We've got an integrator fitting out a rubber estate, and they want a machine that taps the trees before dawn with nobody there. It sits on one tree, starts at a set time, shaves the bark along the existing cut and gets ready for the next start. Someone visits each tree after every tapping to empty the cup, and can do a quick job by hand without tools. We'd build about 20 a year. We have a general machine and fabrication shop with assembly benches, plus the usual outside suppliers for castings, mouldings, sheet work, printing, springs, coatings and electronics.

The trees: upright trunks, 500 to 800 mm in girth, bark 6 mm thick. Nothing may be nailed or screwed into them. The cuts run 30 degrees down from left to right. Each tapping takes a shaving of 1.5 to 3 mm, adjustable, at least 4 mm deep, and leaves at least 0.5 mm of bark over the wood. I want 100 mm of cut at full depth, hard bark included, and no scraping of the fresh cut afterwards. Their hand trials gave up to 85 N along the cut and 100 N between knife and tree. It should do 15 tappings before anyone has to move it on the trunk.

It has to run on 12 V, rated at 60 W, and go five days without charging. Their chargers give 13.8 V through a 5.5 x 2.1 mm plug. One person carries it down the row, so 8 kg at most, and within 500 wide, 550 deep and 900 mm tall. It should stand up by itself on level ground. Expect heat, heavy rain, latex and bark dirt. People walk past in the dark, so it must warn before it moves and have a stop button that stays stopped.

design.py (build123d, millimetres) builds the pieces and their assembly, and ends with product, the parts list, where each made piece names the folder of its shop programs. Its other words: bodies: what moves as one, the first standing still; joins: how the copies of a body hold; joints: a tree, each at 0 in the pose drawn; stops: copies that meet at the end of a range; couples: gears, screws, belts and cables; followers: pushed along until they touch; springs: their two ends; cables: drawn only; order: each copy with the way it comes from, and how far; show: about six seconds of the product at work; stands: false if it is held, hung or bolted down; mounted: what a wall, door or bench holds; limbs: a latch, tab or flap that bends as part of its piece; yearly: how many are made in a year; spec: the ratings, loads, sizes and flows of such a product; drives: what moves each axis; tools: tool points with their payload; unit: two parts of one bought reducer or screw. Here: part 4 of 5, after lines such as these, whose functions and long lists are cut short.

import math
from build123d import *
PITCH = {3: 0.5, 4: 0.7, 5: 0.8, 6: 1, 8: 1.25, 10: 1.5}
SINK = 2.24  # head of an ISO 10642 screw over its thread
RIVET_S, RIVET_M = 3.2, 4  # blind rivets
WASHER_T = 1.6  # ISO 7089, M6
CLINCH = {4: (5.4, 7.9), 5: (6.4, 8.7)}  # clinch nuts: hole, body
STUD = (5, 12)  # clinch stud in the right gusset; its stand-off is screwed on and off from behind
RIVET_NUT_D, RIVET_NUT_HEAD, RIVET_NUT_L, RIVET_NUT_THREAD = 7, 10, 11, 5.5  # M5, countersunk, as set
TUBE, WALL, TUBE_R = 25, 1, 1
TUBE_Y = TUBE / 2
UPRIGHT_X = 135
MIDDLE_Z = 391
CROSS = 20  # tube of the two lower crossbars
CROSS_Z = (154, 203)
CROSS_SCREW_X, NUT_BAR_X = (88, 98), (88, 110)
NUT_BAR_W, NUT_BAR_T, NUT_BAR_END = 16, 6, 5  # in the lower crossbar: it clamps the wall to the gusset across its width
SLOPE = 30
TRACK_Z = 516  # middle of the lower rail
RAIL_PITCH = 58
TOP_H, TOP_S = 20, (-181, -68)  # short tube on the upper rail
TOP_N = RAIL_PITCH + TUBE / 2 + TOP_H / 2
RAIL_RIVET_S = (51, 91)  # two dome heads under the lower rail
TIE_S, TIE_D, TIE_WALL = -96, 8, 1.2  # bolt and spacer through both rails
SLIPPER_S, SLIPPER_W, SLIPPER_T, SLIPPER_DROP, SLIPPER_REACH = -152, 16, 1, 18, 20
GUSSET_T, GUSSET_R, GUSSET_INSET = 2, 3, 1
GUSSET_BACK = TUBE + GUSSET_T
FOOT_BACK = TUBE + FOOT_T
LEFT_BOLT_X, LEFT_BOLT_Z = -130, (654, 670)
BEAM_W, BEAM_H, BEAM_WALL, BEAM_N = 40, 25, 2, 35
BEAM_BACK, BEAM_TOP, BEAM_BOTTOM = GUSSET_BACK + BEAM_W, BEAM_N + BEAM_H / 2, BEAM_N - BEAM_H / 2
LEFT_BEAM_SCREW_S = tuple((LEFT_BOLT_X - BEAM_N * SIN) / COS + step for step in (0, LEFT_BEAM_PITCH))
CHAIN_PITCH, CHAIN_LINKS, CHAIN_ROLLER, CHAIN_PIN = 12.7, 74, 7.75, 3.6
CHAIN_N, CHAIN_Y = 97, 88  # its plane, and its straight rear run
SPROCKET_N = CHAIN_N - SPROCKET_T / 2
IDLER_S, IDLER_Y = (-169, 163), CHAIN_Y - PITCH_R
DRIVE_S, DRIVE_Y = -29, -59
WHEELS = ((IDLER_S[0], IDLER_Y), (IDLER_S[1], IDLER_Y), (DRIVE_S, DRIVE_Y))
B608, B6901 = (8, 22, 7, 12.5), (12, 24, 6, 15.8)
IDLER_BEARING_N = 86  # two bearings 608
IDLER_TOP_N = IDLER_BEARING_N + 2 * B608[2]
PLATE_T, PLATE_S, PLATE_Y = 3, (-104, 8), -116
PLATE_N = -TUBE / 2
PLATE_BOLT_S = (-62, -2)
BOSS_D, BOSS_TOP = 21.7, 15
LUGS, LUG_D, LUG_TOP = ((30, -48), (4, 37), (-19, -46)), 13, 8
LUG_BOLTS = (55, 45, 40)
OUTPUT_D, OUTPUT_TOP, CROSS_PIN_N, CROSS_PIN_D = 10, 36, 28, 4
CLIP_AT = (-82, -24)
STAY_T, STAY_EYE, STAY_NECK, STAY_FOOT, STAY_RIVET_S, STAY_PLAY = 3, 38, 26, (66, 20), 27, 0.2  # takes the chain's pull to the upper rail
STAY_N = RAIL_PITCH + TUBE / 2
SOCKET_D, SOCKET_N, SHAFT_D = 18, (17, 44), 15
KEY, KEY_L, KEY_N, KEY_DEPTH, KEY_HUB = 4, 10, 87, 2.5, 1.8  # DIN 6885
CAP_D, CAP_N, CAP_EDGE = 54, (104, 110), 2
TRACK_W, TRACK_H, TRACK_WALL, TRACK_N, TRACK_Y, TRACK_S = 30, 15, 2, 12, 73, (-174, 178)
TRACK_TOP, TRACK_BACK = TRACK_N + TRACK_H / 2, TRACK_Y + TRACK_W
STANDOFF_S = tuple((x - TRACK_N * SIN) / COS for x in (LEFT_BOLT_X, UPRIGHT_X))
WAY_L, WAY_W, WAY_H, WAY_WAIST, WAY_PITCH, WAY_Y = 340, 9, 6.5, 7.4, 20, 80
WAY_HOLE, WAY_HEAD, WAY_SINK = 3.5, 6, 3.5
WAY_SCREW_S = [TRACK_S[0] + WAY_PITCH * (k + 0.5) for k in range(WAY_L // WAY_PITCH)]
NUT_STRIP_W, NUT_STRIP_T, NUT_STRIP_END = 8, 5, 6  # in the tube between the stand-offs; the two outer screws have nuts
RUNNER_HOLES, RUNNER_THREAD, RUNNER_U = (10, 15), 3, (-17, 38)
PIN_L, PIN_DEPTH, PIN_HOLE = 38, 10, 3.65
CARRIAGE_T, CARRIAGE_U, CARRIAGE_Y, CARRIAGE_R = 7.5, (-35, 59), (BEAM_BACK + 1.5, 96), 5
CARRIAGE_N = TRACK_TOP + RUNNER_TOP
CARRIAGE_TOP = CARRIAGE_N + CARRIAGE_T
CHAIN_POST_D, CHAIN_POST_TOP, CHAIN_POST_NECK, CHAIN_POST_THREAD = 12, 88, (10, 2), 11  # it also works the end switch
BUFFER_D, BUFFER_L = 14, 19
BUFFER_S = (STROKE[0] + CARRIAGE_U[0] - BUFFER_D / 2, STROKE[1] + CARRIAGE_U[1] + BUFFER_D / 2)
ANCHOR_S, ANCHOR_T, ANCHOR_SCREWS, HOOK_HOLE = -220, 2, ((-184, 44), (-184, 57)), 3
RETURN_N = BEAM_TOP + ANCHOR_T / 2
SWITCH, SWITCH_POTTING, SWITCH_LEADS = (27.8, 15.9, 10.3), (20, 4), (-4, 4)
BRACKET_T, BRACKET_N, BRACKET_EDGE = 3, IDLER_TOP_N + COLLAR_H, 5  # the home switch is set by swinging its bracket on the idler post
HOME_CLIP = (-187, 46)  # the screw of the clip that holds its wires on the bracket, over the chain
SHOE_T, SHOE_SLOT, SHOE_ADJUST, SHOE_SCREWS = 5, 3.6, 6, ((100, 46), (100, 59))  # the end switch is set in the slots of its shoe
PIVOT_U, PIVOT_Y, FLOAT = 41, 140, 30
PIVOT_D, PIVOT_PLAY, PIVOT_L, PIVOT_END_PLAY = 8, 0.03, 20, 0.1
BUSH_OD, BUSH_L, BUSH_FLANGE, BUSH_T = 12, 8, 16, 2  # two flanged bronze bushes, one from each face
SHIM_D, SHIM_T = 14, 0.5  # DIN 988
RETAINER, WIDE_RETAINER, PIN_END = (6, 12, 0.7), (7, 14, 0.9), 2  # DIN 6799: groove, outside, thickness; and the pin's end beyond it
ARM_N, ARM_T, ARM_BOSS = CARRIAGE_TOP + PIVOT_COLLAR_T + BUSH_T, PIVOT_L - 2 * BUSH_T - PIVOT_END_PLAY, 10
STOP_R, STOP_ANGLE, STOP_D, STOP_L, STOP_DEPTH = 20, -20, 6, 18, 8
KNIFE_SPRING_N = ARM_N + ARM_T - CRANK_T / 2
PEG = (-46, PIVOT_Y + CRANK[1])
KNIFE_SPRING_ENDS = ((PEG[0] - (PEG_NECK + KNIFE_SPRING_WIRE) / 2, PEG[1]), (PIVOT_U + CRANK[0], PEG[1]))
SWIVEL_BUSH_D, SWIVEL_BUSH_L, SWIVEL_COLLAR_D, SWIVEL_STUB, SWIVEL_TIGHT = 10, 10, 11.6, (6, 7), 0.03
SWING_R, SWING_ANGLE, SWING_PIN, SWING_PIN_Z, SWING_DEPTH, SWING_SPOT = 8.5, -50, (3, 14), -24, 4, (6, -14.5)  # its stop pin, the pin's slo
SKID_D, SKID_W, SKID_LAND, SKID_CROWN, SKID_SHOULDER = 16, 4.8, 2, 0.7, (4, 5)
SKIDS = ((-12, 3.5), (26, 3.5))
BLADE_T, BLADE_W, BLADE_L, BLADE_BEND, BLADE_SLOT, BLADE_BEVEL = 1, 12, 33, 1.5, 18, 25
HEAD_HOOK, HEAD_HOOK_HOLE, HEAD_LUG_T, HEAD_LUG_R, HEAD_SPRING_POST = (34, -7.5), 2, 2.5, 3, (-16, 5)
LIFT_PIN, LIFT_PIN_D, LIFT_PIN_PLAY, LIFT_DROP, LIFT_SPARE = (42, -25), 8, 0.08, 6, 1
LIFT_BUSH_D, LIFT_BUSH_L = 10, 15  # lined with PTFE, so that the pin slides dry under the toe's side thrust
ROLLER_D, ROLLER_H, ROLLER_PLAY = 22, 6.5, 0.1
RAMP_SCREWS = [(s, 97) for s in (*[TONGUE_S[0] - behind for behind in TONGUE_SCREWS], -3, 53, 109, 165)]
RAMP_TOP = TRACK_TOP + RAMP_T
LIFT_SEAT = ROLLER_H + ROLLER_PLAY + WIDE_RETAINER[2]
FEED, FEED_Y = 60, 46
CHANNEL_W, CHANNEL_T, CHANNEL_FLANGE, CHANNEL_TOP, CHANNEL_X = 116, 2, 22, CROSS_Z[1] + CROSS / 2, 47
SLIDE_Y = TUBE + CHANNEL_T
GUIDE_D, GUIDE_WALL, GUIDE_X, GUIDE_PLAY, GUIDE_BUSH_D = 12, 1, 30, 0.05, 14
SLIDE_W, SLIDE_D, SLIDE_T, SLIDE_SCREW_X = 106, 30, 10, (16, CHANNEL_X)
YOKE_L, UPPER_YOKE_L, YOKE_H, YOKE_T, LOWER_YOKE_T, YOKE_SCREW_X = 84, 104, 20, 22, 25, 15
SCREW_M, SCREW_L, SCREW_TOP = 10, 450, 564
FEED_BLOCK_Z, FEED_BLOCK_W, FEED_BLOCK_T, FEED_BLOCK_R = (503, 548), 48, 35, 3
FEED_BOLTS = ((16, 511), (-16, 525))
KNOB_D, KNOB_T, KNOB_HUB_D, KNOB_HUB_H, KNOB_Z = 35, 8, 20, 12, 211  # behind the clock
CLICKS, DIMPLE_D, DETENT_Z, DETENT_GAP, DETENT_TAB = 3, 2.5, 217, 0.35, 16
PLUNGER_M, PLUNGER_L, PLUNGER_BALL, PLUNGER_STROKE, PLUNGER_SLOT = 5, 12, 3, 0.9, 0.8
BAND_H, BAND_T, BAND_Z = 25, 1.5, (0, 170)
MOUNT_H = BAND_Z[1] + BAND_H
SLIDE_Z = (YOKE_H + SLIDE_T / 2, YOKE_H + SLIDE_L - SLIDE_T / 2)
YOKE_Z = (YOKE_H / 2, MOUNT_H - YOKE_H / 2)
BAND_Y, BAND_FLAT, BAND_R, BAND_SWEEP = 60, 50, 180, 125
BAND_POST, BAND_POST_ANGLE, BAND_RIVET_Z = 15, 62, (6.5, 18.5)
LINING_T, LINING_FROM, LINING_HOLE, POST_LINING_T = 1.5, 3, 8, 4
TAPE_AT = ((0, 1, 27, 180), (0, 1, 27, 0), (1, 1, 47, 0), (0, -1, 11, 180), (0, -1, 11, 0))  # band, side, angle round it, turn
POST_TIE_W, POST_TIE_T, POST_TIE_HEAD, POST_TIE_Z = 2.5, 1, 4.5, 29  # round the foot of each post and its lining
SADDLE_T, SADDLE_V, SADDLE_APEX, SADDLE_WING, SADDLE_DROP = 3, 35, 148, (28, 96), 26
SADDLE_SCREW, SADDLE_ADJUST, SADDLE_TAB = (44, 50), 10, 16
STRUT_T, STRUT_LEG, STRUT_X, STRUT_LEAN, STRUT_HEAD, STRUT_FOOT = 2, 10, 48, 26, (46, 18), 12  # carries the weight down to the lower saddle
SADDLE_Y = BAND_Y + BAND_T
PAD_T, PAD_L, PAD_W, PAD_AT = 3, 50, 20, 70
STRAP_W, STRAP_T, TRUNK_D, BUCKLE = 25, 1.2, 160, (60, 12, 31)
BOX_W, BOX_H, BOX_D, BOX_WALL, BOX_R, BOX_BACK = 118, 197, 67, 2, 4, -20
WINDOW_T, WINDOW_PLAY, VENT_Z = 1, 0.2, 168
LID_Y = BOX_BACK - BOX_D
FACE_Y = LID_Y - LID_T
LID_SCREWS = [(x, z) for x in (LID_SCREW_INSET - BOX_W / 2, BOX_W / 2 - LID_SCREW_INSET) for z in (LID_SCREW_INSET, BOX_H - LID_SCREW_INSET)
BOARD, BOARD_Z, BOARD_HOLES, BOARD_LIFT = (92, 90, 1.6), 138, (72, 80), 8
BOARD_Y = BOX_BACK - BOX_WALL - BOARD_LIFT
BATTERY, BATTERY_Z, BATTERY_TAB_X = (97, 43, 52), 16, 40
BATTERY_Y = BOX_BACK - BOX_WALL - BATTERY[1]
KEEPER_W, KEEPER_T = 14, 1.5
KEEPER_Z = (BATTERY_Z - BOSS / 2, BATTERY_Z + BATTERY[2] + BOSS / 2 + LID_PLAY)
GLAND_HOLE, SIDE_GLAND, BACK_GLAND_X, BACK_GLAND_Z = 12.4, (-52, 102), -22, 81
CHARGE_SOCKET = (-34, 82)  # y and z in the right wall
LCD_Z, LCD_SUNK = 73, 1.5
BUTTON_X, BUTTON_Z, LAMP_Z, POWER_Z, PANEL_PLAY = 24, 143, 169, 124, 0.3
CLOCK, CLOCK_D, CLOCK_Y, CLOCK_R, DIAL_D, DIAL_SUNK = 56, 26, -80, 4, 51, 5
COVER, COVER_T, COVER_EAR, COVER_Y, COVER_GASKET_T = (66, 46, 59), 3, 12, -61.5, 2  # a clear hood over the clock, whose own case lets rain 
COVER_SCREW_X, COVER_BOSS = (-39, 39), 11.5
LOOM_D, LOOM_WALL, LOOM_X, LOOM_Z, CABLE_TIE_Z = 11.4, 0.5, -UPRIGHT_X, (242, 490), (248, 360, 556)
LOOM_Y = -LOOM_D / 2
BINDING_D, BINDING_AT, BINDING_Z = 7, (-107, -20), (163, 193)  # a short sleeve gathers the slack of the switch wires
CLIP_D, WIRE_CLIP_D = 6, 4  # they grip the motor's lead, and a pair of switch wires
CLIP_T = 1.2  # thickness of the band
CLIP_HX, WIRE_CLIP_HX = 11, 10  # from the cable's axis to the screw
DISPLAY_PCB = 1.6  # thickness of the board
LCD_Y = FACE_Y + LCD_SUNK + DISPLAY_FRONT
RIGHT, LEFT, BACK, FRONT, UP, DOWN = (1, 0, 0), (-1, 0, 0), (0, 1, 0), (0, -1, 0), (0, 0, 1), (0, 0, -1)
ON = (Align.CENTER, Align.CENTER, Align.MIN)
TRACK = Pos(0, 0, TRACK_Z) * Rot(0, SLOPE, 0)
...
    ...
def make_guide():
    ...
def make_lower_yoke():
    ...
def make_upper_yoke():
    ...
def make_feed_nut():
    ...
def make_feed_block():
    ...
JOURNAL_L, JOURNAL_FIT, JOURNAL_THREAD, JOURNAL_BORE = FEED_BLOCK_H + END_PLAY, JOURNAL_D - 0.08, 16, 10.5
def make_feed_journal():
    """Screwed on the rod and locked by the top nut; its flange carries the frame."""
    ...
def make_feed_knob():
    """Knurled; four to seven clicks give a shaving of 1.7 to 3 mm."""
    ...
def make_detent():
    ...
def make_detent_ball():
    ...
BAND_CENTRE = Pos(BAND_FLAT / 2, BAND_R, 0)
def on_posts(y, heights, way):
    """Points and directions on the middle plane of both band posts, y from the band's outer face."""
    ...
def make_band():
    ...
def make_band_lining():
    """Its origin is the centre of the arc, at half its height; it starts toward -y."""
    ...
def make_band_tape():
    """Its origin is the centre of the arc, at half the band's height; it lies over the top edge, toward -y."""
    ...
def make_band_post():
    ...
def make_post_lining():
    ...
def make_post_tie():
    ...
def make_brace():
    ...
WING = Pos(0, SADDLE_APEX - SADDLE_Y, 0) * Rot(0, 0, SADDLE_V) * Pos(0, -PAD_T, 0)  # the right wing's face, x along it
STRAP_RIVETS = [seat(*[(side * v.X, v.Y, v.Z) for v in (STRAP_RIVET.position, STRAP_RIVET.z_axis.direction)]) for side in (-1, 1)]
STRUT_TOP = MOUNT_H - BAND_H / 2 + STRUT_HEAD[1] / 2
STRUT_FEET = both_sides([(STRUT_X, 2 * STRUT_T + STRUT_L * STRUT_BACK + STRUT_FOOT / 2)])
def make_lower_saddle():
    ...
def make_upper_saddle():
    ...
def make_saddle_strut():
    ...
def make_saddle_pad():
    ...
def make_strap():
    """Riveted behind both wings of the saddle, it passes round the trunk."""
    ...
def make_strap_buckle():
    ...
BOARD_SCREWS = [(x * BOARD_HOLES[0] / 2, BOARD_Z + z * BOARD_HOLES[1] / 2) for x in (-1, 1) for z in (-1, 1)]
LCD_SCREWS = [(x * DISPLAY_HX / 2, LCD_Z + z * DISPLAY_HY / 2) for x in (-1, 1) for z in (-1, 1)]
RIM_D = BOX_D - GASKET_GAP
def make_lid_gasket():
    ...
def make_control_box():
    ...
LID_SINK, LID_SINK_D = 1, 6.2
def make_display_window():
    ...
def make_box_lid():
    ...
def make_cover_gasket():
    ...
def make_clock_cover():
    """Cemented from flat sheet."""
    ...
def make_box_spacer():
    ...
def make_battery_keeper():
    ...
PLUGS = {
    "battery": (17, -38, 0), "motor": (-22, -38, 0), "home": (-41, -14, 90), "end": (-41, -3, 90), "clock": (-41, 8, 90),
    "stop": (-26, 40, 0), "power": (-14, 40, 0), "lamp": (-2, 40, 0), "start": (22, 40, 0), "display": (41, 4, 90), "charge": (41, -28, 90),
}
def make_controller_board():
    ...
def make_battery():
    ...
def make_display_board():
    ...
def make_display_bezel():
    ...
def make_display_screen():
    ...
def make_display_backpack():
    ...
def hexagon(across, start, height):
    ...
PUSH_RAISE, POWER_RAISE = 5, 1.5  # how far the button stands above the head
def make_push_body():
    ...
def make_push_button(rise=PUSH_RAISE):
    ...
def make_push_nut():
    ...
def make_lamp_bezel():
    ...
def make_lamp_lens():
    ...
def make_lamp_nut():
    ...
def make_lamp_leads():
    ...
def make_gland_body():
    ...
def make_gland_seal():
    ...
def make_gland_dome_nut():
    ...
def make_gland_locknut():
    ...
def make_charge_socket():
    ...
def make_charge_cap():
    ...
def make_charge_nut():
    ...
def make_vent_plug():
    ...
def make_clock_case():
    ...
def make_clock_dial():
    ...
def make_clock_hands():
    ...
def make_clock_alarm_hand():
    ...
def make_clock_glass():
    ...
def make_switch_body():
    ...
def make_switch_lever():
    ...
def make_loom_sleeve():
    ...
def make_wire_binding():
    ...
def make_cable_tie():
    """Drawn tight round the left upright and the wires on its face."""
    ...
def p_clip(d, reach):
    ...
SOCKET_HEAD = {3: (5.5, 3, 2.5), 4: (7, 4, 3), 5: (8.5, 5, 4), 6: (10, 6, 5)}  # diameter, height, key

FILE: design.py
BUTTON_HEAD = {3: (5.7, 1.65, 2), 4: (7.6, 2.2, 2.5), 5: (9.5, 2.75, 3), 6: (10.5, 3.3, 4)}
PAN_HEAD = {2.2: (4.2, 1.8), 2.9: (5.5, 2.4), 3: (5.6, 2.4)}
NUTS = {3: (5.5, 2.4, 4), 4: (7, 3.2, 5), 5: (8, 4.7, 6.2), 6: (10, 5.2, 7), 8: (13, 6.8, 9.2), 10: (16, 8.4, 0)}  # flats, height, height with insert
RIVET_SHAPE = {RIVET_S: (6.7, 1.3, 4.6), RIVET_M: (8.4, 1.7, 5.8)}  # head, crown, set end


def screw(m, length, head, key=0):
    """head: its half section from the shank on. With a key it has a hexagon socket, without one a cross recess."""
    top = head[-1][1]
    with BuildPart() as part:
        add(turned([(0, -length), *bar_end(m, -length, -1, 0.1 * m), *head, (0, top)]))
        with BuildSketch(Plane.XY.offset(top)):
            if key:
                RegularPolygon(key / 2, 6, major_radius=False)
            else:
                Rectangle(m, m / 5)
                Rectangle(m / 5, m)
        extrude(amount=-0.4 * m, mode=Mode.SUBTRACT)
    return part.part


def cap_screw(m, length):
    d, k, key = SOCKET_HEAD[m]
    return screw(m, length, [(m, 0), (d, 0), *bar_end(d, k, 1, 0.1 * m)], key)


def button_screw(m, length):
    d, k, key = BUTTON_HEAD[m]
    return screw(m, length, [(m, 0), (d, 0), (d, 0.15 * k), (0.8 * d, 0.7 * k), (0.45 * d, k)], key)


def sunk_screw(m, length):
    return screw(m, length, [(m, (m - SINK * m) / 2), (SINK * m, 0)], BUTTON_HEAD[m][2])


def pan_screw(m, length):
    d, k = PAN_HEAD[m]
    return screw(m, length, [(m, 0), (d, 0), (d, 0.45 * k), (0.6 * d, k)])


def hexagon_bolt(length, m=6, k=4):
    with BuildPart() as part:
        add(turned([(0, -length), *bar_end(m, -length, -1, 0.1 * m), (m, 0), (0, 0)]))
        add(hexagon(NUTS[m][0], 0, k))
    return part.part


def shoulder_screw(d, length, m, thread, head, k, key):
    with BuildPart() as part:
        add(screw(m, thread, [(m, 0), (d - 0.02, 0), (d - 0.02, length), (head, length), *bar_end(head, length + k, 1)], key))
    return part.part


def nut(m, locking=True, height=None):
    flats, plain, with_insert = NUTS[m]
    with BuildPart() as part:
        add(hexagon(flats, 0, height or plain))
        if locking:
            Cylinder(0.47 * flats, with_insert, align=ON)
        Hole(m / 2)
    return part.part


def rivet(d, grip):
    """A blind rivet as set."""
    head, crown, bulb = RIVET_SHAPE[d]
    return turned([(0, -grip - 1.3 * d), (d, -grip - 1.3 * d), (bulb, -grip - 0.4 * d), (d, -grip), (d, 0), (head, 0), (head, 0.35 * crown), (0.6 * d, crown), (0.6 * d, 0.3 * crown), (0, 0.3 * crown)])


def inner_ring(size):
    return ring(size[3], size[0], size[2])


def outer_ring(size):
    return ring(size[1], size[3] + 0.2, size[2])


def plain_pin(d, length):
    return turned([(0, 0), *bar_end(d, 0, -1, 0.4), *bar_end(d, length, 1, 0.4), (0, length)])


def make_pivot_bush():
    return turned([(PIVOT_D, BUSH_T - BUSH_L), *bar_end(BUSH_OD, BUSH_T - BUSH_L, -1, 0.4), (BUSH_OD, 0), (BUSH_FLANGE, 0), (BUSH_FLANGE, BUSH_T), *bore_end(PIVOT_D, BUSH_T, 1, 0.4)[::-1]])


def clinch_nut(m):
    shank, body = CLINCH[m]
    return turned([(m, -0.9), (shank, -0.9), (shank, 0), (body, 0), (body, 2), (m, 2)])


def make_standoff_stud():
    return turned([(0, 0), (STUD[0], 0), *bar_end(*STUD, 1, 0.6), (0, STUD[1])])


def make_rivet_nut():
    """As set, with its neck folded behind the wall."""
    d, thread_top = RIVET_NUT_D, RIVET_NUT_THREAD - RIVET_NUT_L
    fold = [(d, -BEAM_WALL - 1.4), (1.35 * d, -BEAM_WALL - 1.4), (1.35 * d, -BEAM_WALL), (d, -BEAM_WALL)]
    return turned([(5, -RIVET_NUT_L), (d, -RIVET_NUT_L), *fold, (d, (d - RIVET_NUT_HEAD) / 2), (RIVET_NUT_HEAD, 0), (5.6, 0), (5.6, thread_top), (5, thread_top)])


def retainer(groove, outside, thickness):
    with BuildPart() as clip:
        add(ring(outside, groove, thickness))
        Box(outside, 0.85 * groove, thickness, align=(Align.MIN, Align.CENTER, Align.MIN), mode=Mode.SUBTRACT)
    return clip.part


# Slotted spring pin through the drive shaft
ROLL_PIN_D = 4  # nominal diameter: that of the drilled hole
ROLL_PIN_L = 18  # length
ROLL_PIN_WALL = 0.8  # wall thickness
ROLL_PIN_CHAMFER = 0.75  # length of the tapered ends
ROLL_PIN_SLOT = 0.48  # slot width, fitted


def make_cross_pin():
    with BuildPart() as pin:
        with Locations((0, 0, -ROLL_PIN_L / 2)):
            Cylinder(ROLL_PIN_D / 2, ROLL_PIN_L)
            chamfer(pin.edges().filter_by(GeomType.CIRCLE), ROLL_PIN_CHAMFER, 0.5 * ROLL_PIN_WALL)
            Cylinder(ROLL_PIN_D / 2 - ROLL_PIN_WALL, ROLL_PIN_L, mode=Mode.SUBTRACT)
        with Locations((0, -ROLL_PIN_D / 2, -ROLL_PIN_L / 2)):
            Box(ROLL_PIN_SLOT, ROLL_PIN_D, ROLL_PIN_L, mode=Mode.SUBTRACT)
    return pin.part


def make_key():
    with BuildPart() as key:
        with BuildSketch():
            SlotOverall(KEY_L, KEY)
        extrude(amount=KEY)
    return key.part


def make_feed_rod():
    return turned([(0, -SCREW_L), *bar_end(SCREW_M, -SCREW_L, -1, 0.6), (SCREW_M, 0), (0, 0)])


# ---------------------------------------------------------------- places

HALF_TURN = Rot(0, 0, 180)
SIDES = (-1, 1)
SPROCKETS = [TRACK * Pos(s, y, 0) * Rot(0, 0, angle) for (s, y), angle in zip(WHEELS, GAP_ANGLES)]
IDLERS, DRIVE = SPROCKETS[:2], SPROCKETS[2]
IDLER_AXLES = [TRACK * Pos(s, IDLER_Y, 0) for s in IDLER_S]
RUNNERS = [CARRIAGE * Pos(u, WAY_Y, TRACK_TOP) for u in RUNNER_U]
LIFT = ARM * Pos(*LIFT_PIN, RAMP_TOP - ARM_N)
BUFFERS = [TRACK * seat((s, BEAM_BACK, BEAM_N), BACK) for s in BUFFER_S]
RIVET_NUTS = [TRACK * seat((s, GUSSET_BACK, BEAM_N), FRONT) for s in LEFT_BEAM_SCREW_S] + BUFFERS
SWITCHES = [TRACK * HOME_SWITCH, TRACK * END_SWITCH]
FEED_AXIS = Pos(0, FEED_Y, 0)
DETENT = seat((0, FEED_Y - KNOB_HUB_D / 2 - DETENT_GAP, DETENT_Z), BACK)
BANDS = [Pos(0, BAND_Y, z) for z in BAND_Z]
POSTS = [Location(Plane(at, x_dir=(way[1], -way[0], 0), z_dir=UP)) for at, way in on_posts(0, [0], BACK)]
POSTS = [BANDS[0] * p for p in POSTS]
LININGS = [band * Pos(0, 0, BAND_H / 2) * Rot(0, turn, 0) * BAND_CENTRE * Rot(0, 0, LINING_FROM) for band in BANDS for turn in (180, 0)]
TAPES = [BANDS[k] * Pos(0, 0, BAND_H / 2) * Rot(0, 90 - 90 * side, 0) * BAND_CENTRE * Rot(0, 0, angle) * Rot(0, turn, 0) for k, side, angle, turn in TAPE_AT]
SADDLES = [Pos(0, SADDLE_Y, SADDLE_T) * Rot(0, 180, 0), Pos(0, SADDLE_Y, MOUNT_H)]
PAD_ON_WING = WING * Pos(PAD_AT, PAD_T, -SADDLE_T - 1 - PAD_W / 2) * STAND
PADS = [place * Pos(0, 0, z) * Rot(0, turn, 0) * PAD_ON_WING for place in SADDLES for turn, z in ((0, 0), (180, -2 * (SADDLE_T + 1) - PAD_W))]
BOX = Pos(0, BOX_BACK, 0) * STAND
CLOCK_FACE = Pos(0, CLOCK_Y, BOX_H + CLOCK / 2) * STAND
DISPLAY = Pos(0, LCD_Y, LCD_Z) * STAND
BUTTONS = [Pos(side * BUTTON_X, FACE_Y, BUTTON_Z) * STAND for side in SIDES] + [Pos(0, FACE_Y, POWER_Z) * STAND]
LAMP = Pos(0, FACE_Y, LAMP_Z) * STAND
GLANDS = [seat((-BOX_W / 2, *SIDE_GLAND), LEFT), seat((BACK_GLAND_X, BOX_BACK, BACK_GLAND_Z), BACK)]
VENT = seat((0, BOX_BACK, VENT_Z), BACK)
CHARGE = Location(Plane((BOX_W / 2, *CHARGE_SOCKET), x_dir=BACK, z_dir=RIGHT))
PIVOT = CARRIAGE * Pos(PIVOT_U, PIVOT_Y, CARRIAGE_TOP)
SWIVEL_AXIS, HEAD = ARM * SWIVEL, ARM * HEAD_SEAT
BLADE = HEAD * BLADE_SEAT
MOTOR_CLIP = TRACK * Pos(CLIP_AT[0], CLIP_AT[1] + CLIP_HX, PLATE_N) * Rot(0, 0, -90)
# The end switch's wires stay under the chain's plane: two clips on the upper rail, and one on the left gusset's top screw. The last clip is the home switch's.
CLIP_BEHIND = Rot(0, SLOPE, 0) * Location(Plane((0, 0, WIRE_CLIP_HX), x_dir=DOWN, z_dir=BACK))
WIRE_CLIPS = [Pos(x, TUBE, z) * CLIP_BEHIND for x, z in (xz(s, n) for s, n in WIRE_CLIP_RIVETS[::-1])] + [Pos(LEFT_BOLT_X, GUSSET_BACK, LEFT_BOLT_Z[1]) * CLIP_BEHIND]
WIRE_CLIPS += [TRACK * Pos(HOME_CLIP[0], HOME_CLIP[1] - WIRE_CLIP_HX, BRACKET_N + BRACKET_T) * Rot(0, 0, 90)]
ROD_TOP_Z = FEED_BLOCK_Z[0] + JOURNAL_L


def front(places, y):
    return [seat((x, y, z), FRONT) for x, z in places]


def rear(places, y):
    return [seat((x, y, z), BACK) for x, z in places]


def under(places, n):
    return [TRACK * seat((s, y, n), DOWN) for s, y in places]


def over(places, n):
    return [TRACK * Pos(s, y, n) for s, y in places]


UPRIGHT_SCREWS = both_sides([(UPRIGHT_X + x, z) for x, z in FOOT_SCREWS])
CROSSBAR_SCREWS = both_sides([(x, CROSS_Z[1]) for x in CROSS_SCREW_X])
LUG_PLACES = [(DRIVE_S + s, DRIVE_Y + y) for s, y in LUGS]
RAIL_BOLTS = [(s, TUBE_Y) for s in PLATE_BOLT_S]
PLATE_UNDER = PLATE_N - PLATE_T
SADDLE_SCREWS = [Pos(x, y, MOUNT_H + SADDLE_T) for x, y in both_sides([SADDLE_SCREW])]
CLIP_LEGS, SEAL_WASHER_T = 2 * CLIP_T + 0.2, 0.8

# Fasteners: the part as it is bought, its model, and its places; each goes in against its own z.
# Metric screws without a locking nut get medium thread lock. Torques: M3 0.6, M4 2, M5 3, M6 5 N m; on plastics, and where a tube's wall is tapped, a third of that.
FASTENERS = {
    "Frame rivet": ("blind rivet 4 x 8, dome, aluminium, grip 3 to 5", lambda: rivet(RIVET_M, GUSSET_T + WALL), rear(LEFT_RIVETS + RIGHT_RIVETS + both_sides(TEE_RIVETS), GUSSET_BACK)),
    "Stay rivet": ("blind rivet 4 x 8, dome, aluminium, grip 3 to 5", lambda: rivet(RIVET_M, STAY_T + WALL), over(STAY_RIVETS, STAY_N + STAY_T)),
    "Clip rivet": ("blind rivet 4 x 8, dome, aluminium, grip 3 to 5", lambda: rivet(RIVET_M, CLIP_LEGS + WALL), rear([xz(s, n) for s, n in WIRE_CLIP_RIVETS], TUBE + CLIP_LEGS)),
    "Slide rivet": ("blind rivet 4 x 8, dome, aluminium, grip 3 to 5", lambda: rivet(RIVET_M, CHANNEL_T + WALL), rear(CHANNEL_RIVETS, SLIDE_Y)),
    "Rail rivet": ("blind rivet 4 x 6, dome, aluminium, grip 1 to 3", lambda: rivet(RIVET_M, WALL), under([(s, TUBE_Y) for s in RAIL_RIVET_S], -TUBE / 2)),
    "Strap rivet": ("blind rivet 3.2 x 8, dome, aluminium, grip 3.5 to 5", lambda: rivet(RIVET_S, SADDLE_T + STRAP_T), [place * p for place in SADDLES for p in STRAP_RIVETS]),
    "Band rivet": ("blind rivet 3.2 x 6, dome, aluminium, grip 1.5 to 3.5", lambda: rivet(RIVET_S, BAND_T + WALL), [band * seat(*p) for band in BANDS for p in on_posts(BAND_T, BAND_RIVET_Z, BACK)] + [BANDS[1] * seat(*p) for p in on_posts(-BAND_POST - BAND_T, [BAND_H / 2], FRONT)]),
    "Slipper rivet": ("blind rivet 3.2 x 6, dome, aluminium, black, grip 1.5 to 3.5", lambda: rivet(RIVET_S, SLIPPER_T + WALL), [TRACK * seat((SLIPPER_S, -SLIPPER_T, TOP_N), FRONT)]),
    "Upright screw": ("ISO7045 M3x35", lambda: pan_screw(3, 35), front(UPRIGHT_SCREWS, 0)),
    "Crossbar screw": ("ISO7045 M3x30", lambda: pan_screw(3, 30), front(CROSSBAR_SCREWS, TUBE - CROSS)),
    "Foot nut": ("ISO10511 M3", lambda: nut(3), rear(UPRIGHT_SCREWS + CROSSBAR_SCREWS, FOOT_BACK)),
    "Foot screw": ("ISO7380 M4x12", lambda: button_screw(4, 12), rear(both_sides([(x, CROSS_Z[0]) for x in NUT_BAR_X]), FOOT_BACK)),
    "Gusset screw": ("ISO7380 M4x35", lambda: button_screw(4, 35), front([b[:2] for b in LEFT_BOLTS[:2]], 0)),
    "Gusset nut": ("ISO10511 M4", lambda: nut(4), rear([LEFT_BOLTS[0][:2]], GUSSET_BACK) + rear([LEFT_BOLTS[1][:2]], GUSSET_BACK + CLIP_LEGS)),
    "Left beam screw": ("ISO7380 M5x40", lambda: button_screw(5, 40), front([b[:2] for b in LEFT_BOLTS[2:]], 0)),
    "Beam screw": ("ISO4762 M5x16", lambda: cap_screw(5, 16), front([xz(LEFT_BEAM_SCREW_S[1], BEAM_N)], TUBE)),
    "Tension nut": ("CLINCH M5", lambda: clinch_nut(5), front(TENSION_SCREWS, TUBE)),
    "Tension screw": ("ISO7380 M5x8", lambda: button_screw(5, 8), rear(TENSION_SCREWS, GUSSET_BACK + BEAM_WALL)),
    "Track screw": ("ISO7380 M5x12", lambda: button_screw(5, 12), rear([xz(s, TRACK_N) for s in STANDOFF_S], TRACK_BACK)),
    "Rail screw": ("ISO4762 M3x10", lambda: cap_screw(3, 10), over([(s, WAY_Y) for s in WAY_SCREW_S], TRACK_TOP + WAY_H - WAY_SINK)),
    "Rail nut": ("ISO4032 M3", lambda: nut(3, False), [TRACK * Pos(s, WAY_Y, TRACK_TOP - TRACK_WALL) * Rot(180, 0, 90) for s in (WAY_SCREW_S[0], WAY_SCREW_S[-1])]),
    "Ramp screw": ("ISO10642 M3x12", lambda: sunk_screw(3, 12), over(RAMP_SCREWS, RAMP_TOP)),
    "Tie bolt": ("ISO4762 M5x100", lambda: cap_screw(5, 100), over([(TIE_S, TUBE_Y)], TOP_N - TOP_H / 2 + WALL)),
    "Plate bolt": ("ISO7380 M5x40", lambda: button_screw(5, 40), under(RAIL_BOLTS, PLATE_UNDER)),
    "Plate nut": ("ISO7040 M5", lambda: nut(5), under([(TIE_S, TUBE_Y)], PLATE_UNDER) + over(RAIL_BOLTS, TUBE / 2)),
    "Long motor bolt": (f"ISO4017 M6x{LUG_BOLTS[0]}", lambda: hexagon_bolt(LUG_BOLTS[0]), over(LUG_PLACES[:1], LUG_TOP)),
    "Middle motor bolt": (f"ISO4017 M6x{LUG_BOLTS[1]}", lambda: hexagon_bolt(LUG_BOLTS[1]), over(LUG_PLACES[1:2], LUG_TOP)),
    "Short motor bolt": (f"ISO4017 M6x{LUG_BOLTS[2]}", lambda: hexagon_bolt(LUG_BOLTS[2]), over(LUG_PLACES[2:], LUG_TOP)),
    "Motor nut": ("ISO7040 M6", lambda: nut(6), under(LUG_PLACES, PLATE_UNDER)),
    "Clip screw": ("ISO4762 M4x20", lambda: cap_screw(4, 20), over([CLIP_AT], PLATE_N + CLIP_LEGS)),
    "Clip nut": ("ISO10511 M4", lambda: nut(4), under([CLIP_AT], PLATE_UNDER)),
    "Bracket screw": ("ISO7380 M4x6", lambda: button_screw(4, 6), over([HOME_CLIP], BRACKET_N + BRACKET_T + CLIP_LEGS)),
    "Sleeve set screw": ("ISO4026 M3x3", lambda: screw(3, 3, [(3, 0)], 1.5), [MOTOR * seat((-BOSS_D / 2 - 3, 0, SLEEVE_SCREW_N), LEFT)]),
    "Cap screw": ("ISO10642 M4x25", lambda: sunk_screw(4, 25), [DRIVE * Pos(x, y, CAP_N[1]) for x, y in [(0, 0), *SPROCKET_SCREWS]]),
    "Sprocket screw": ("ISO7380 M4x8", lambda: button_screw(4, 8), [p * Pos(x, y, CAP_FOOT_N) for p in IDLERS for x, y in SPROCKET_SCREWS]),
    "Post screw": ("ISO7380 M6x12", lambda: button_screw(6, 12), under(WHEELS[:2], BEAM_BOTTOM)),
    "Idler nut": ("ISO7040 M8", lambda: nut(8), [IDLER_AXLES[0] * Pos(0, 0, BRACKET_N + BRACKET_T), IDLER_AXLES[1] * Pos(0, 0, BRACKET_N)]),
    "Switch screw": ("ISO7045 M3x14", lambda: pan_screw(3, 14), over(HOME_SCREWS, BRACKET_N + BRACKET_T + SWITCH[2]) + over(END_SCREWS, BEAM_TOP + SHOE_T + SWITCH[2])),
    "Shoe screw": ("ISO7045 M3x8", lambda: pan_screw(3, 8), over(SHOE_SCREWS, BEAM_TOP + SHOE_T)),
    "Anchor screw": ("ISO7045 M3x6", lambda: pan_screw(3, 6), over(ANCHOR_SCREWS, BEAM_TOP + ANCHOR_T)),
    "Buffer screw": ("ISO7380 M5x30", lambda: button_screw(5, 30), [p * Pos(0, 0, BUFFER_L) for p in BUFFERS]),
    "Carriage screw": ("ISO4762 M3x10", lambda: cap_screw(3, 10), [CARRIAGE * Pos(u, y, CARRIAGE_TOP) for u, y in CARRIAGE_SCREWS]),
    "Chain post screw": ("ISO10642 M6x16", lambda: sunk_screw(6, 16), [CARRIAGE * seat((0, CHAIN_Y, CARRIAGE_N), DOWN)]),
    "Pin set screw": ("ISO4026 M3x4", lambda: screw(3, 4, [(3, 0)], 1.5), [CARRIAGE * seat((-CHAIN_PIN / 2 - 4, CHAIN_Y, PIN_SCREW_N), LEFT)]),
    "Pivot washer": ("ISO7089 M6", lambda: ring(12, 6.4, WASHER_T), [PIVOT * seat((0, 0, -CARRIAGE_T), DOWN)]),
    "Pivot nut": ("ISO4032 M6", lambda: nut(6, False), [PIVOT * seat((0, 0, -CARRIAGE_T - WASHER_T), DOWN)]),
    "Blade screw": ("ISO7380 M4x8", lambda: button_screw(4, 8), [HEAD * p * Pos(0, 0, BLADE_T) for p in BLADE_SCREWS]),
    "Slide screw": ("ISO4762 M5x12", lambda: cap_screw(5, 12), front(SLIDE_SCREWS, TUBE)),
    "Yoke screw": ("ISO7380 M6x16", lambda: button_screw(6, 16), [p for z, y in zip(BAND_Z, (SADDLE_Y + SADDLE_T, SADDLE_Y + STRUT_T)) for p in rear(both_sides([(YOKE_SCREW_X, z + BAND_H / 2)]), y)]),
    "Saddle washer": ("ISO7089 M6", lambda: ring(12, 6.4, WASHER_T), SADDLE_SCREWS),
    "Saddle screw": ("ISO4762 M6x16", lambda: cap_screw(6, 16), [p * Pos(0, 0, WASHER_T) for p in SADDLE_SCREWS]),
    "Strut screw": ("ISO10642 M3x10", lambda: sunk_screw(3, 10), [seat((x, SADDLE_Y + y, 0), DOWN) for x, y in STRUT_FEET]),
    "Strut nut": ("ISO10511 M3", lambda: nut(3), [Pos(x, SADDLE_Y + y, SADDLE_T + STRUT_T) for x, y in STRUT_FEET]),
    "Guide set screw": ("ISO4026 M5x6", lambda: screw(5, 6, [(5, 0)], 2.5), rear([(side * GUIDE_X, z) for z in YOKE_Z for side in SIDES], FEED_Y + (GUIDE_D - GUIDE_PLAY) / 2 + 6)),
    "Knob set screw": ("ISO4026 M4x5", lambda: screw(4, 5, [(4, 0)], 2), [seat((0, FEED_Y + SCREW_M / 2 + 5, KNOB_Z + KNOB_HUB_H / 2), BACK)]),
    "Knob nut": ("ISO4035 M10", lambda: nut(10, False, 5), [FEED_AXIS * seat((0, 0, KNOB_Z), DOWN)]),
    "Feed bolt": ("ISO4762 M5x70", lambda: cap_screw(5, 70), rear(FEED_BOLTS, TUBE + FEED_BLOCK_T)),
    "Feed bolt nut": ("ISO7040 M5", lambda: nut(5), front(FEED_BOLTS, 0)),
    "Rod washer": ("ISO7089 M10", lambda: ring(20, 10.5, 2), [FEED_AXIS * Pos(0, 0, ROD_TOP_Z)]),
    "Rod nut": ("ISO4032 M10", lambda: nut(10, False), [FEED_AXIS * Pos(0, 0, ROD_TOP_Z + 2)]),
    "Box nut": ("CLINCH M4", lambda: clinch_nut(4), rear(BOX_SCREWS, SLIDE_Y)),
    "Detent nut": ("CLINCH M5", lambda: clinch_nut(PLUNGER_M), rear([(0, DETENT_Z)], SLIDE_Y)),
    "Box washer": ("NYLON M4", lambda: ring(9, 4.3, SEAL_WASHER_T), front(BOX_SCREWS, BOX_BACK - BOX_WALL)),
    "Box screw": ("ISO4762 M4x55", lambda: cap_screw(4, 55), front(BOX_SCREWS, BOX_BACK - BOX_WALL - SEAL_WASHER_T)),
    "Board screw": ("TAPPING 2.9x9.5", lambda: pan_screw(2.9, 9.5), front(BOARD_SCREWS, BOARD_Y - BOARD[2])),
    "Keeper screw": ("TAPPING 2.9x9.5", lambda: pan_screw(2.9, 9.5), front([(0, z) for z in KEEPER_Z], BATTERY_Y - KEEPER_T)),
    "Display screw": ("TAPPING 2.2x6.5", lambda: pan_screw(2.2, 6.5), rear(LCD_SCREWS, LCD_Y + DISPLAY_PCB)),
    "Lid screw": ("TAPPING 2.9x13", lambda: pan_screw(2.9, 13), front(LID_SCREWS, FACE_Y + LID_SINK)),
    "Cover screw": ("TAPPING 2.9x13", lambda: pan_screw(2.9, 13), [Pos(x, COVER_Y, BOX_H + COVER_GASKET_T + COVER_T) for x in COVER_SCREW_X]),
}


def placed(part, places):
    return [place * part for place in places]


def fasteners(name):
    _, model, places = FASTENERS[name]
    return placed(model(), places)


if __name__ == "__main__":
    assembly = Compound(children=[
        *placed(make_band(), BANDS),  # Band
        *placed(make_band_lining(), LININGS),  # Band lining
        *placed(make_band_tape(), TAPES),  # Band tape
        *placed(make_band_post(), POSTS),  # Band post
        *placed(make_post_lining(), [p * Pos(0, POST_LINING_T, MOUNT_H / 2) * STAND for p in POSTS]),  # Post lining
        *placed(make_post_tie(), [p * Pos(0, 0, POST_TIE_Z) for p in POSTS]),  # Post tie
        BANDS[1] * Pos(0, -BAND_T, 0) * make_brace(),  # Brace-1
        SADDLES[0] * make_lower_saddle(),  # Lower saddle-1
        SADDLES[1] * make_upper_saddle(),  # Upper saddle-1
        Pos(0, SADDLE_Y, STRUT_TOP) * make_saddle_strut(),  # Saddle strut-1
        *placed(make_saddle_pad(), PADS),  # Saddle pad
        *placed(make_strap(), SADDLES),  # Strap
        *placed(make_strap_buckle(), SADDLES),  # Strap buckle
        FEED_AXIS * Pos(0, 0, YOKE_Z[0]) * make_lower_yoke(),  # Lower yoke-1

        FEED_AXIS * Pos(0, 0, YOKE_Z[1]) * make_upper_yoke(),  # Upper yoke-1
        FEED_AXIS * Pos(0, 0, MOUNT_H) * make_feed_nut(),  # Feed nut-1
        *placed(make_guide(), [Pos(side * GUIDE_X, FEED_Y, 0) for side in SIDES]),  # Guide
        *placed(make_slide_block(), [FEED_AXIS * Pos(0, 0, z) for z in SLIDE_Z]),  # Slide block
        *placed(ring(GUIDE_BUSH_D, GUIDE_D, SLIDE_T), [Pos(side * GUIDE_X, FEED_Y, z - SLIDE_T / 2) for z in SLIDE_Z for side in SIDES]),  # Slide bush
        Pos(0, TUBE, YOKE_H) * make_slide_channel(),  # Slide channel-1
        Pos(-UPRIGHT_X, 0, 0) * make_left_upright(),  # Left upright-1
        Pos(UPRIGHT_X, 0, 0) * make_right_upright(),  # Right upright-1
        Pos(0, 0, CROSS_Z[0]) * make_lower_crossbar(),  # Lower crossbar-1
        Pos(0, 0, CROSS_Z[1]) * make_upper_crossbar(),  # Upper crossbar-1
        Pos(0, 0, MIDDLE_Z) * make_middle_crossbar(),  # Middle crossbar-1
        TRACK * make_lower_rail(),  # Lower rail-1
        TRACK * Pos(0, 0, RAIL_PITCH) * make_upper_rail(),  # Upper rail-1
        TRACK * Pos(0, 0, TOP_N) * make_top_tube(),  # Top tube-1
        TRACK * Pos(TIE_S, TUBE_Y, -TUBE / 2) * make_tie_spacer(),  # Tie spacer-1
        *placed(make_bolt_sleeve(), front([b[:2] for b in LEFT_BOLTS] + [*FEED_BOLTS], TUBE) + under(RAIL_BOLTS, TUBE / 2)),  # Bolt sleeve
        *placed(make_upright_sleeve(), front(UPRIGHT_SCREWS, TUBE)),  # Upright sleeve
        *placed(make_crossbar_sleeve(), front(CROSSBAR_SCREWS, TUBE)),  # Crossbar sleeve
        TRACK * Location(Plane((SLIPPER_S, -SLIPPER_T, TOP_N - SLIPPER_HOLE), x_dir=UP, z_dir=BACK)) * make_chain_slipper(),  # Chain slipper-1
        Pos(-UPRIGHT_X, GUSSET_BACK, TRACK_Z) * STAND * make_left_gusset(),  # Left gusset-1
        Pos(UPRIGHT_X, GUSSET_BACK, TRACK_Z) * STAND * make_right_gusset(),  # Right gusset-1
        *placed(make_tee_gusset(), [Pos(-UPRIGHT_X, TUBE, MIDDLE_Z) * HALF_TURN * STAND, Pos(UPRIGHT_X, GUSSET_BACK, MIDDLE_Z) * STAND]),  # Tee gusset
        *placed(make_foot_gusset(), [Pos(-UPRIGHT_X, TUBE, CROSS_Z[0]) * HALF_TURN * STAND, Pos(UPRIGHT_X, FOOT_BACK, CROSS_Z[0]) * STAND]),  # Foot gusset
        *placed(make_nut_bar(), [Pos(side * sum(NUT_BAR_X) / 2, TUBE - WALL - NUT_BAR_T / 2, CROSS_Z[0]) * STAND for side in SIDES]),  # Nut bar
        Pos(0, TUBE + FEED_BLOCK_T, FEED_BLOCK_Z[0]) * STAND * make_feed_block(),  # Feed block-1
        FEED_AXIS * Pos(0, 0, SCREW_TOP) * make_feed_rod(),  # Feed rod-1
        FEED_AXIS * Pos(0, 0, FEED_BLOCK_Z[0]) * make_feed_journal(),  # Feed journal-1
        FEED_AXIS * Pos(0, 0, KNOB_Z) * make_feed_knob(),  # Feed knob-1
        DETENT * make_detent(),  # Detent-1
        DETENT * make_detent_ball(),  # Detent ball-1
        TRACK * Pos(0, 0, BEAM_N) * make_left_beam(),  # Left beam-1
        TRACK * Pos(0, 0, BEAM_N) * make_right_beam(),  # Right beam-1
        *placed(make_rivet_nut(), RIVET_NUTS),  # Rivet nut
        *placed(make_idler_post(), IDLER_AXLES),  # Idler post
        *placed(make_idler_hub(), IDLERS),  # Idler hub
        *placed(inner_ring(B608), [p * Pos(0, 0, IDLER_BEARING_N + k * B608[2]) for p in IDLERS for k in (0, 1)]),  # Idler inner ring
        *placed(outer_ring(B608), [p * Pos(0, 0, IDLER_BEARING_N + k * B608[2]) for p in IDLERS for k in (0, 1)]),  # Idler outer ring
        *placed(make_idler_collar(), [p * Pos(0, 0, IDLER_TOP_N) for p in IDLER_AXLES]),  # Idler collar
        *placed(make_sprocket(), [p * Pos(0, 0, SPROCKET_N) for p in SPROCKETS]),  # Sprocket
        TRACK * Pos(0, 0, CHAIN_N) * make_chain(),  # Chain-1
        TRACK * Pos(0, 0, PLATE_UNDER) * make_motor_plate(),  # Motor plate-1
        MOTOR * make_gear_housing(),  # Gear housing-1
        MOTOR * make_gear_cover(),  # Gear cover-1
        MOTOR * make_motor_can(),  # Motor can-1
        MOTOR * make_motor_magnets(),  # Motor magnets-1
        MOTOR * make_motor_armature(),  # Motor armature-1
        DRIVE * make_worm_wheel(),  # Worm wheel-1
        MOTOR_CLIP * p_clip(CLIP_D, CLIP_HX),  # Cable clip-1
        *placed(p_clip(WIRE_CLIP_D, WIRE_CLIP_HX), WIRE_CLIPS),  # Wire clip
        DRIVE * make_drive_shaft(),  # Drive shaft-1
        DRIVE * seat((SOCKET_D / 2, 0, CROSS_PIN_N), RIGHT) * make_cross_pin(),  # Cross pin-1
        MOTOR * make_drive_sleeve(),  # Drive sleeve-1
        TRACK * Pos(DRIVE_S, 0, STAY_N) * make_drive_stay(),  # Drive stay-1
        MOTOR * Pos(0, 0, DRIVE_BEARING_N) * inner_ring(B6901),  # Drive inner ring-1
        MOTOR * Pos(0, 0, DRIVE_BEARING_N) * outer_ring(B6901),  # Drive outer ring-1
        DRIVE * Location(Plane((B6901[0] / 2 - KEY_DEPTH, 0, KEY_N), x_dir=UP, z_dir=RIGHT)) * make_key(),  # Key-1
        DRIVE * make_drive_hub(),  # Drive hub-1
        DRIVE * make_drive_cap(),  # Drive cap-1
        TRACK * Pos(0, 0, BRACKET_N) * make_switch_bracket(),  # Switch bracket-1
        TRACK * Pos(0, 0, BEAM_TOP) * make_switch_shoe(),  # Switch shoe-1
        *placed(make_switch_body(), SWITCHES),  # Limit switch
        *placed(make_switch_lever(), SWITCHES),  # Limit lever
        *placed(make_buffer_post(), BUFFERS),  # Buffer post
        *placed(make_buffer(), BUFFERS),  # Buffer
        TRACK * Pos(0, 0, BEAM_TOP) * make_spring_anchor(),  # Spring anchor-1
        TRACK * seat((ANCHOR_S, CHAIN_Y, RETURN_N), RIGHT) * make_return_spring(),  # Return spring-1
        *placed(make_track_standoff(), rear([xz(s, TRACK_N) for s in STANDOFF_S], GUSSET_BACK)),  # Track standoff
        rear([RIGHT_STANDOFF], TUBE)[0] * make_standoff_stud(),  # Standoff stud-1
        TRACK * Pos(0, 0, TRACK_N) * make_track(),  # Track-1
        TRACK * Pos(0, WAY_Y, TRACK_TOP - TRACK_WALL - NUT_STRIP_T / 2) * make_nut_strip(),  # Nut strip-1
        TRACK * Pos(TRACK_S[0], WAY_Y, TRACK_TOP) * make_profile_rail(),  # Profile rail-1
        *placed(make_rail_carriage(), RUNNERS),  # Rail carriage
        TRACK * Pos(0, 0, TRACK_TOP) * make_lift_ramp(),  # Lift ramp-1
        CARRIAGE * Pos(0, 0, CARRIAGE_N) * make_carriage_plate(),  # Carriage plate-1
        CARRIAGE * Pos(0, CHAIN_Y, 0) * make_chain_post(),  # Chain post-1
        CARRIAGE * Pos(0, CHAIN_Y, CHAIN_POST_TOP - PIN_DEPTH) * make_chain_pin(),  # Chain pin-1
        CARRIAGE * Pos(*STOP_AT, CARRIAGE_N) * plain_pin(STOP_D, STOP_L),  # Stop pin-1
        PIVOT * make_pivot_post(),  # Pivot post-1
        *placed(make_pivot_bush(), [ARM * OVER, ARM * Pos(0, 0, ARM_T)]),  # Pivot bush
        *placed(ring(SHIM_D, PIVOT_D, SHIM_T), [PIVOT * Pos(0, 0, PIVOT_GROOVE - SHIM_T), SWIVEL_AXIS * Pos(0, 0, SWIVEL_SHIM)]),  # Pivot shim
        *placed(retainer(*RETAINER), [PIVOT * Pos(0, 0, PIVOT_GROOVE) * HALF_TURN, SWIVEL_AXIS * Pos(0, 0, SWIVEL_GROOVE)]),  # Pivot retainer
        LIFT * make_lift_pin(),  # Lift pin-1
        LIFT * make_lift_roller(),  # Lift roller-1
        LIFT * Pos(0, 0, ROLLER_H + ROLLER_PLAY) * retainer(*WIDE_RETAINER),  # Roller retainer-1
        LIFT * Pos(0, 0, LIFT_SEAT) * make_lift_spring(),  # Lift spring-1
        LIFT * Pos(0, 0, LIFT_GROOVE) * retainer(*RETAINER),  # Lift retainer-1
        ARM * make_knife_arm(),  # Knife arm-1
        ARM * Pos(*LIFT_PIN) * ring(LIFT_BUSH_D, LIFT_PIN_D, LIFT_BUSH_L),  # Lift bush-1
        ARM * NOSE_TOP * OVER * ring(SWIVEL_BUSH_D, PIVOT_D, SWIVEL_BUSH_L),  # Swivel bush-1
        SWIVEL_AXIS * make_swivel_pin(),  # Swivel pin-1
        SWIVEL_AXIS * Pos(*polar(SWING_R, SWING_ANGLE), SWING_PIN_Z) * plain_pin(*SWING_PIN),  # Swivel stop-1
        HEAD * make_knife_head(),  # Knife head-1
        BLADE * make_blade(),  # Blade-1
        *placed(make_skid_roller(), [HEAD * Pos(*at, -SKID_W / 2) for at in SKIDS]),  # Skid roller
        *placed(shoulder_screw(*SKID_SHOULDER, 3, 7, 7, 3, 2), [HEAD * Pos(*at, SKID_LEDGE) for at in SKIDS] + [ARM * Pos(*HEAD_SPRING_POST, ARM_T)]),  # Skid screw
        ARM * seat(HEAD_SPRING_ENDS[0], HEAD_SPRING_ENDS[1] - HEAD_SPRING_ENDS[0]) * make_head_spring(),  # Head spring-1
        CARRIAGE * Pos(*PEG, CARRIAGE_TOP) * make_spring_peg(),  # Spring peg-1
        CARRIAGE * Location(Plane((*KNIFE_SPRING_ENDS[0], KNIFE_SPRING_N), x_dir=BACK, z_dir=RIGHT)) * make_knife_spring(),  # Knife spring-1
        *placed(make_box_spacer(), rear(BOX_SCREWS, BOX_BACK)),  # Box spacer
        BOX * make_control_box(),  # Control box-1
        Pos(0, LID_Y, 0) * STAND * make_box_lid(),  # Box lid-1
        BOX * Pos(0, 0, RIM_D) * make_lid_gasket(),  # Lid gasket-1
        Pos(0, FACE_Y + WINDOW_T, 0) * STAND * make_display_window(),  # Display window-1
        Pos(0, BOARD_Y, BOARD_Z) * STAND * make_controller_board(),  # Controller board-1
        Pos(0, BATTERY_Y + BATTERY[1] / 2, BATTERY_Z) * make_battery(),  # Battery-1
        Pos(0, BATTERY_Y, 0) * STAND * make_battery_keeper(),  # Battery keeper-1
        *placed(make_gland_body(), GLANDS),  # Gland
        *placed(make_gland_seal(), GLANDS),  # Gland seal
        *placed(make_gland_dome_nut(), GLANDS),  # Gland cap
        *placed(make_gland_locknut(), GLANDS),  # Gland nut
        VENT * make_vent_plug(),  # Vent plug-1
        VENT * make_gland_locknut(),  # Vent nut-1
        CHARGE * make_charge_socket(),  # Charge socket-1
        CHARGE * make_charge_cap(),  # Charge cap-1
        CHARGE * make_charge_nut(),  # Charge nut-1
        DISPLAY * make_display_board(),  # Display board-1
        DISPLAY * make_display_bezel(),  # Display bezel-1
        DISPLAY * make_display_screen(),  # Display screen-1
        DISPLAY * make_display_backpack(),  # Display backpack-1
        BUTTONS[0] * make_push_body(),  # Stop button-1
        BUTTONS[0] * make_push_button(),  # Stop cap-1
        BUTTONS[0] * make_push_nut(),  # Stop button nut-1
        BUTTONS[1] * make_push_body(),  # Start button-1
        BUTTONS[1] * make_push_button(),  # Start cap-1
        BUTTONS[1] * make_push_nut(),  # Start button nut-1
        LAMP * make_lamp_bezel(),  # Lamp bezel-1
        LAMP * make_lamp_lens(),  # Lamp lens-1
        LAMP * make_lamp_leads(),  # Lamp leads-1
        LAMP * make_lamp_nut(),  # Lamp nut-1
        BUTTONS[2] * make_push_body(),  # Power button-1
        BUTTONS[2] * make_push_button(POWER_RAISE),  # Power cap-1
        BUTTONS[2] * make_push_nut(),  # Power button nut-1
        CLOCK_FACE * make_clock_case(),  # Clock case-1
        CLOCK_FACE * make_clock_dial(),  # Clock dial-1
        CLOCK_FACE * make_clock_hands(),  # Clock hands-1
        CLOCK_FACE * make_clock_alarm_hand(),  # Clock alarm hand-1
        CLOCK_FACE * make_clock_glass(),  # Clock glass-1
        Pos(0, COVER_Y, BOX_H) * make_cover_gasket(),  # Cover gasket-1
        Pos(0, COVER_Y, BOX_H + COVER_GASKET_T) * make_clock_cover(),  # Clock cover-1
        Pos(LOOM_X, LOOM_Y, LOOM_Z[0]) * make_loom_sleeve(),  # Loom sleeve-1
        Pos(*BINDING_AT, BINDING_Z[0]) * make_wire_binding(),  # Wire binding-1
        *placed(make_cable_tie(), [Pos(-UPRIGHT_X, 0, z) for z in CABLE_TIE_Z]),  # Cable tie
        *fasteners("Frame rivet"),  # Frame rivet
        *fasteners("Stay rivet"),  # Stay rivet
        *fasteners("Clip rivet"),  # Clip rivet
        *fasteners("Slide rivet"),  # Slide rivet
        *fasteners("Rail rivet"),  # Rail rivet
        *fasteners("Strap rivet"),  # Strap rivet
        *fasteners("Band rivet"),  # Band rivet
        *fasteners("Slipper rivet"),  # Slipper rivet
        *fasteners("Upright screw"),  # Upright screw
        *fasteners("Crossbar screw"),  # Crossbar screw
        *fasteners("Foot nut"),  # Foot nut
        *fasteners("Foot screw"),  # Foot screw
        *fasteners("Gusset screw"),  # Gusset screw
        *fasteners("Gusset nut"),  # Gusset nut
        *fasteners("Left beam screw"),  # Left beam screw
        *fasteners("Beam screw"),  # Beam screw
        *fasteners("Tension nut"),  # Tension nut
        *fasteners("Tension screw"),  # Tension screw
        *fasteners("Track screw"),  # Track screw
        *fasteners("Rail screw"),  # Rail screw
        *fasteners("Rail nut"),  # Rail nut
        *fasteners("Ramp screw"),  # Ramp screw
        *fasteners("Tie bolt"),  # Tie bolt
        *fasteners("Plate bolt"),  # Plate bolt
        *fasteners("Plate nut"),  # Plate nut
        *fasteners("Long motor bolt"),  # Long motor bolt
        *fasteners("Middle motor bolt"),  # Middle motor bolt
        *fasteners("Short motor bolt"),  # Short motor bolt
        *fasteners("Motor nut"),  # Motor nut
        *fasteners("Clip screw"),  # Clip screw
        *fasteners("Clip nut"),  # Clip nut
        *fasteners("Bracket screw"),  # Bracket screw
        *fasteners("Sleeve set screw"),  # Sleeve set screw
        *fasteners("Cap screw"),  # Cap screw
        *fasteners("Sprocket screw"),  # Sprocket screw
        *fasteners("Post screw"),  # Post screw
        *fasteners("Idler nut"),  # Idler nut
        *fasteners("Switch screw"),  # Switch screw
        *fasteners("Shoe screw"),  # Shoe screw
        *fasteners("Anchor screw"),  # Anchor screw
        *fasteners("Buffer screw"),  # Buffer screw
        *fasteners("Pin set screw"),  # Pin set screw
        *fasteners("Carriage screw"),  # Carriage screw
        *fasteners("Chain post screw"),  # Chain post screw
        *fasteners("Pivot washer"),  # Pivot washer
        *fasteners("Pivot nut"),  # Pivot nut
        *fasteners("Blade screw"),  # Blade screw
        *fasteners("Slide screw"),  # Slide screw
        *fasteners("Yoke screw"),  # Yoke screw
        *fasteners("Saddle washer"),  # Saddle washer
        *fasteners("Saddle screw"),  # Saddle screw
        *fasteners("Strut screw"),  # Strut screw
        *fasteners("Strut nut"),  # Strut nut
        *fasteners("Guide set screw"),  # Guide set screw
        *fasteners("Knob set screw"),  # Knob set screw
        *fasteners("Knob nut"),  # Knob nut
        *fasteners("Feed bolt"),  # Feed bolt
        *fasteners("Feed bolt nut"),  # Feed bolt nut
        *fasteners("Rod washer"),  # Rod washer
        *fasteners("Rod nut"),  # Rod nut
        *fasteners("Box screw"),  # Box screw
        *fasteners("Box nut"),  # Box nut
        *fasteners("Detent nut"),  # Detent nut
        *fasteners("Box washer"),  # Box washer
        *fasteners("Board screw"),  # Board screw
        *fasteners("Keeper screw"),  # Keeper screw
        *fasteners("Display screw"),  # Display screw
        *fasteners("Lid screw"),  # Lid screw
        *fasteners("Cover screw"),  # Cover screw
    ])

# ---------------------------------------------------------------- product


def point(place):
    return [round(v, 3) for v in place.position]


def way(place, own=UP):
    return [round(v, 5) for v in (place * Pos(*own)).position - place.position]


def copies(name, *numbers):
    return [f"{name}-{k}" for k in numbers or range(1, len(FASTENERS[name][2]) + 1)]


def hinge(name, on, place, own=UP, **more):
    return {"name": name, "type": "hinge", "on": on, "moves": name, "at": point(place), "axis": way(place, own), **more}


def put(names, direction, travel=60):
    return {"put": [names] if isinstance(names, str) else names, "from": list(direction), "travel": travel}


def fasten(name, *numbers, travel=None):
    """Steps for these fasteners, one for each direction."""
    groups = {}
    for copy in copies(name, *numbers):
        groups.setdefault(tuple(way(FASTENERS[name][2][int(copy.rpartition("-")[2]) - 1])), []).append(copy)
    size = FASTENERS[name][0].split()[1]
    length = float(size.partition("x")[2] or 15)
    return [put(names, direction, travel or length + 5) for direction, names in groups.items()]


def group(name, steps, direction, travel):
    return [{"group": name, "steps": steps}, put("@" + name, direction, travel)]


def made(material, finish, **more):
    return {"material": material, "finish": finish, **more}


def bought(name, material, finish, grams, **more):
    return {"bought": name, "material": material, "finish": finish, "grams": grams, **more}


def thread(male, d, start, end, pitch=None, at=(0, 0)):
    return {"male": male, "d": d, "pitch": pitch or PITCH[d], "from": [*at, start], "to": [*at, end]}


def lead(d, finish, *points):
    """A cable on the frame through these points, heading from each toward its neighbours."""
    p = [Vector(q) for q in points]
    ways = [(p[k] - p[max(k - 1, 0)] if k else Vector()) for k in range(len(p))]
    ways = [w.normalized() if w.length else w for w in ways] + [Vector()]
    return {"d": d, "finish": finish, "through": [["frame", [round(v, 1) for v in q], [round(v, 3) for v in (a + b).normalized()]] for q, a, b in zip(p, ways, ways[1:])]}


def on_track(s, y, n):
    return point(TRACK * Pos(s, y, n))


def plug(name, pin=0, pitch=2.5, lift=3):
    x, z, turn = PLUGS[name]
    dx, dz = polar(pin * pitch, turn)
    return x + dx, BOARD_Y - BOARD[2] - lift, BOARD_Z + z + dz


DOWNHILL, UPHILL, NORMAL, BENEATH = (way(TRACK, own) for own in (RIGHT, LEFT, UP, DOWN))
TUBE_METAL, SHEET_METAL, BAR_METAL = "aluminium 6063-T6", "aluminium 5052-H32", "aluminium 6061-T6"
BLACK, BRIGHT, BLACK_ZINC = "black anodised", "aluminium", "#26262a zinc steel"
MOTOR_UNIT = "car window motor 12 V 5 A with worm gearbox 70:1 and thermal breaker, 3 N m at 60 rpm, shaft 10 mm"
CLOCK_UNIT = "quartz alarm clock 56 x 56, sounder wired out"
DISPLAY_UNIT = "LCD module with I2C backpack 1602, 16 x 2, 80 x 36, 5 V"
SWITCH_UNIT = "sealed lever microswitch V3, IP67, gold contacts, potted leads, long lever 50 mm, 0.1 A 30 V"
RAIL_UNIT = f"profile rail and carriage miniature 9, standard, stainless, light preload, with wipers, {WAY_L} long, two carriages, 1.86 kN"
CHARGE_UNIT = "sealed DC panel socket 5.5 x 2.1 with rubber cap, IP67, 5 A"
STRAP_UNIT = "polyester webbing strap 25 x 1200 with over-centre buckle, 600 N"
LAMP_UNIT = "panel indicator lamp 8 mm, LED, 12 V DC 2 mA, white, sealed"
BUTTON_UNITS = {
    "Stop": "sealed push switch 12 mm with red cap, latching, normally closed, 2 A",
    "Start": "sealed push button 12 mm with green cap, normally open, 2 A",
    "Power": "sealed push switch 12 mm, latching, stainless, 2 A",
}
GLAND_UNIT = "cable gland M12 x 1.5, cable 3.5 to 7 mm, nylon, IP68"
IDLER_BEARING_UNIT = "ball bearing S608-2RS, 8 x 22 x 7, stainless, rubber seals on both sides, greased"
DRIVE_BEARING_UNIT = "ball bearing S6901-2RS, 12 x 24 x 6, stainless, rubber seals on both sides, greased"
DETENT_UNIT = "ball plunger M5 x 12, slot, stainless, 6 to 12 N"
VENT_UNIT = "membrane vent plug M12 x 1.5 with sealing ring and locknut, nylon, IP68"
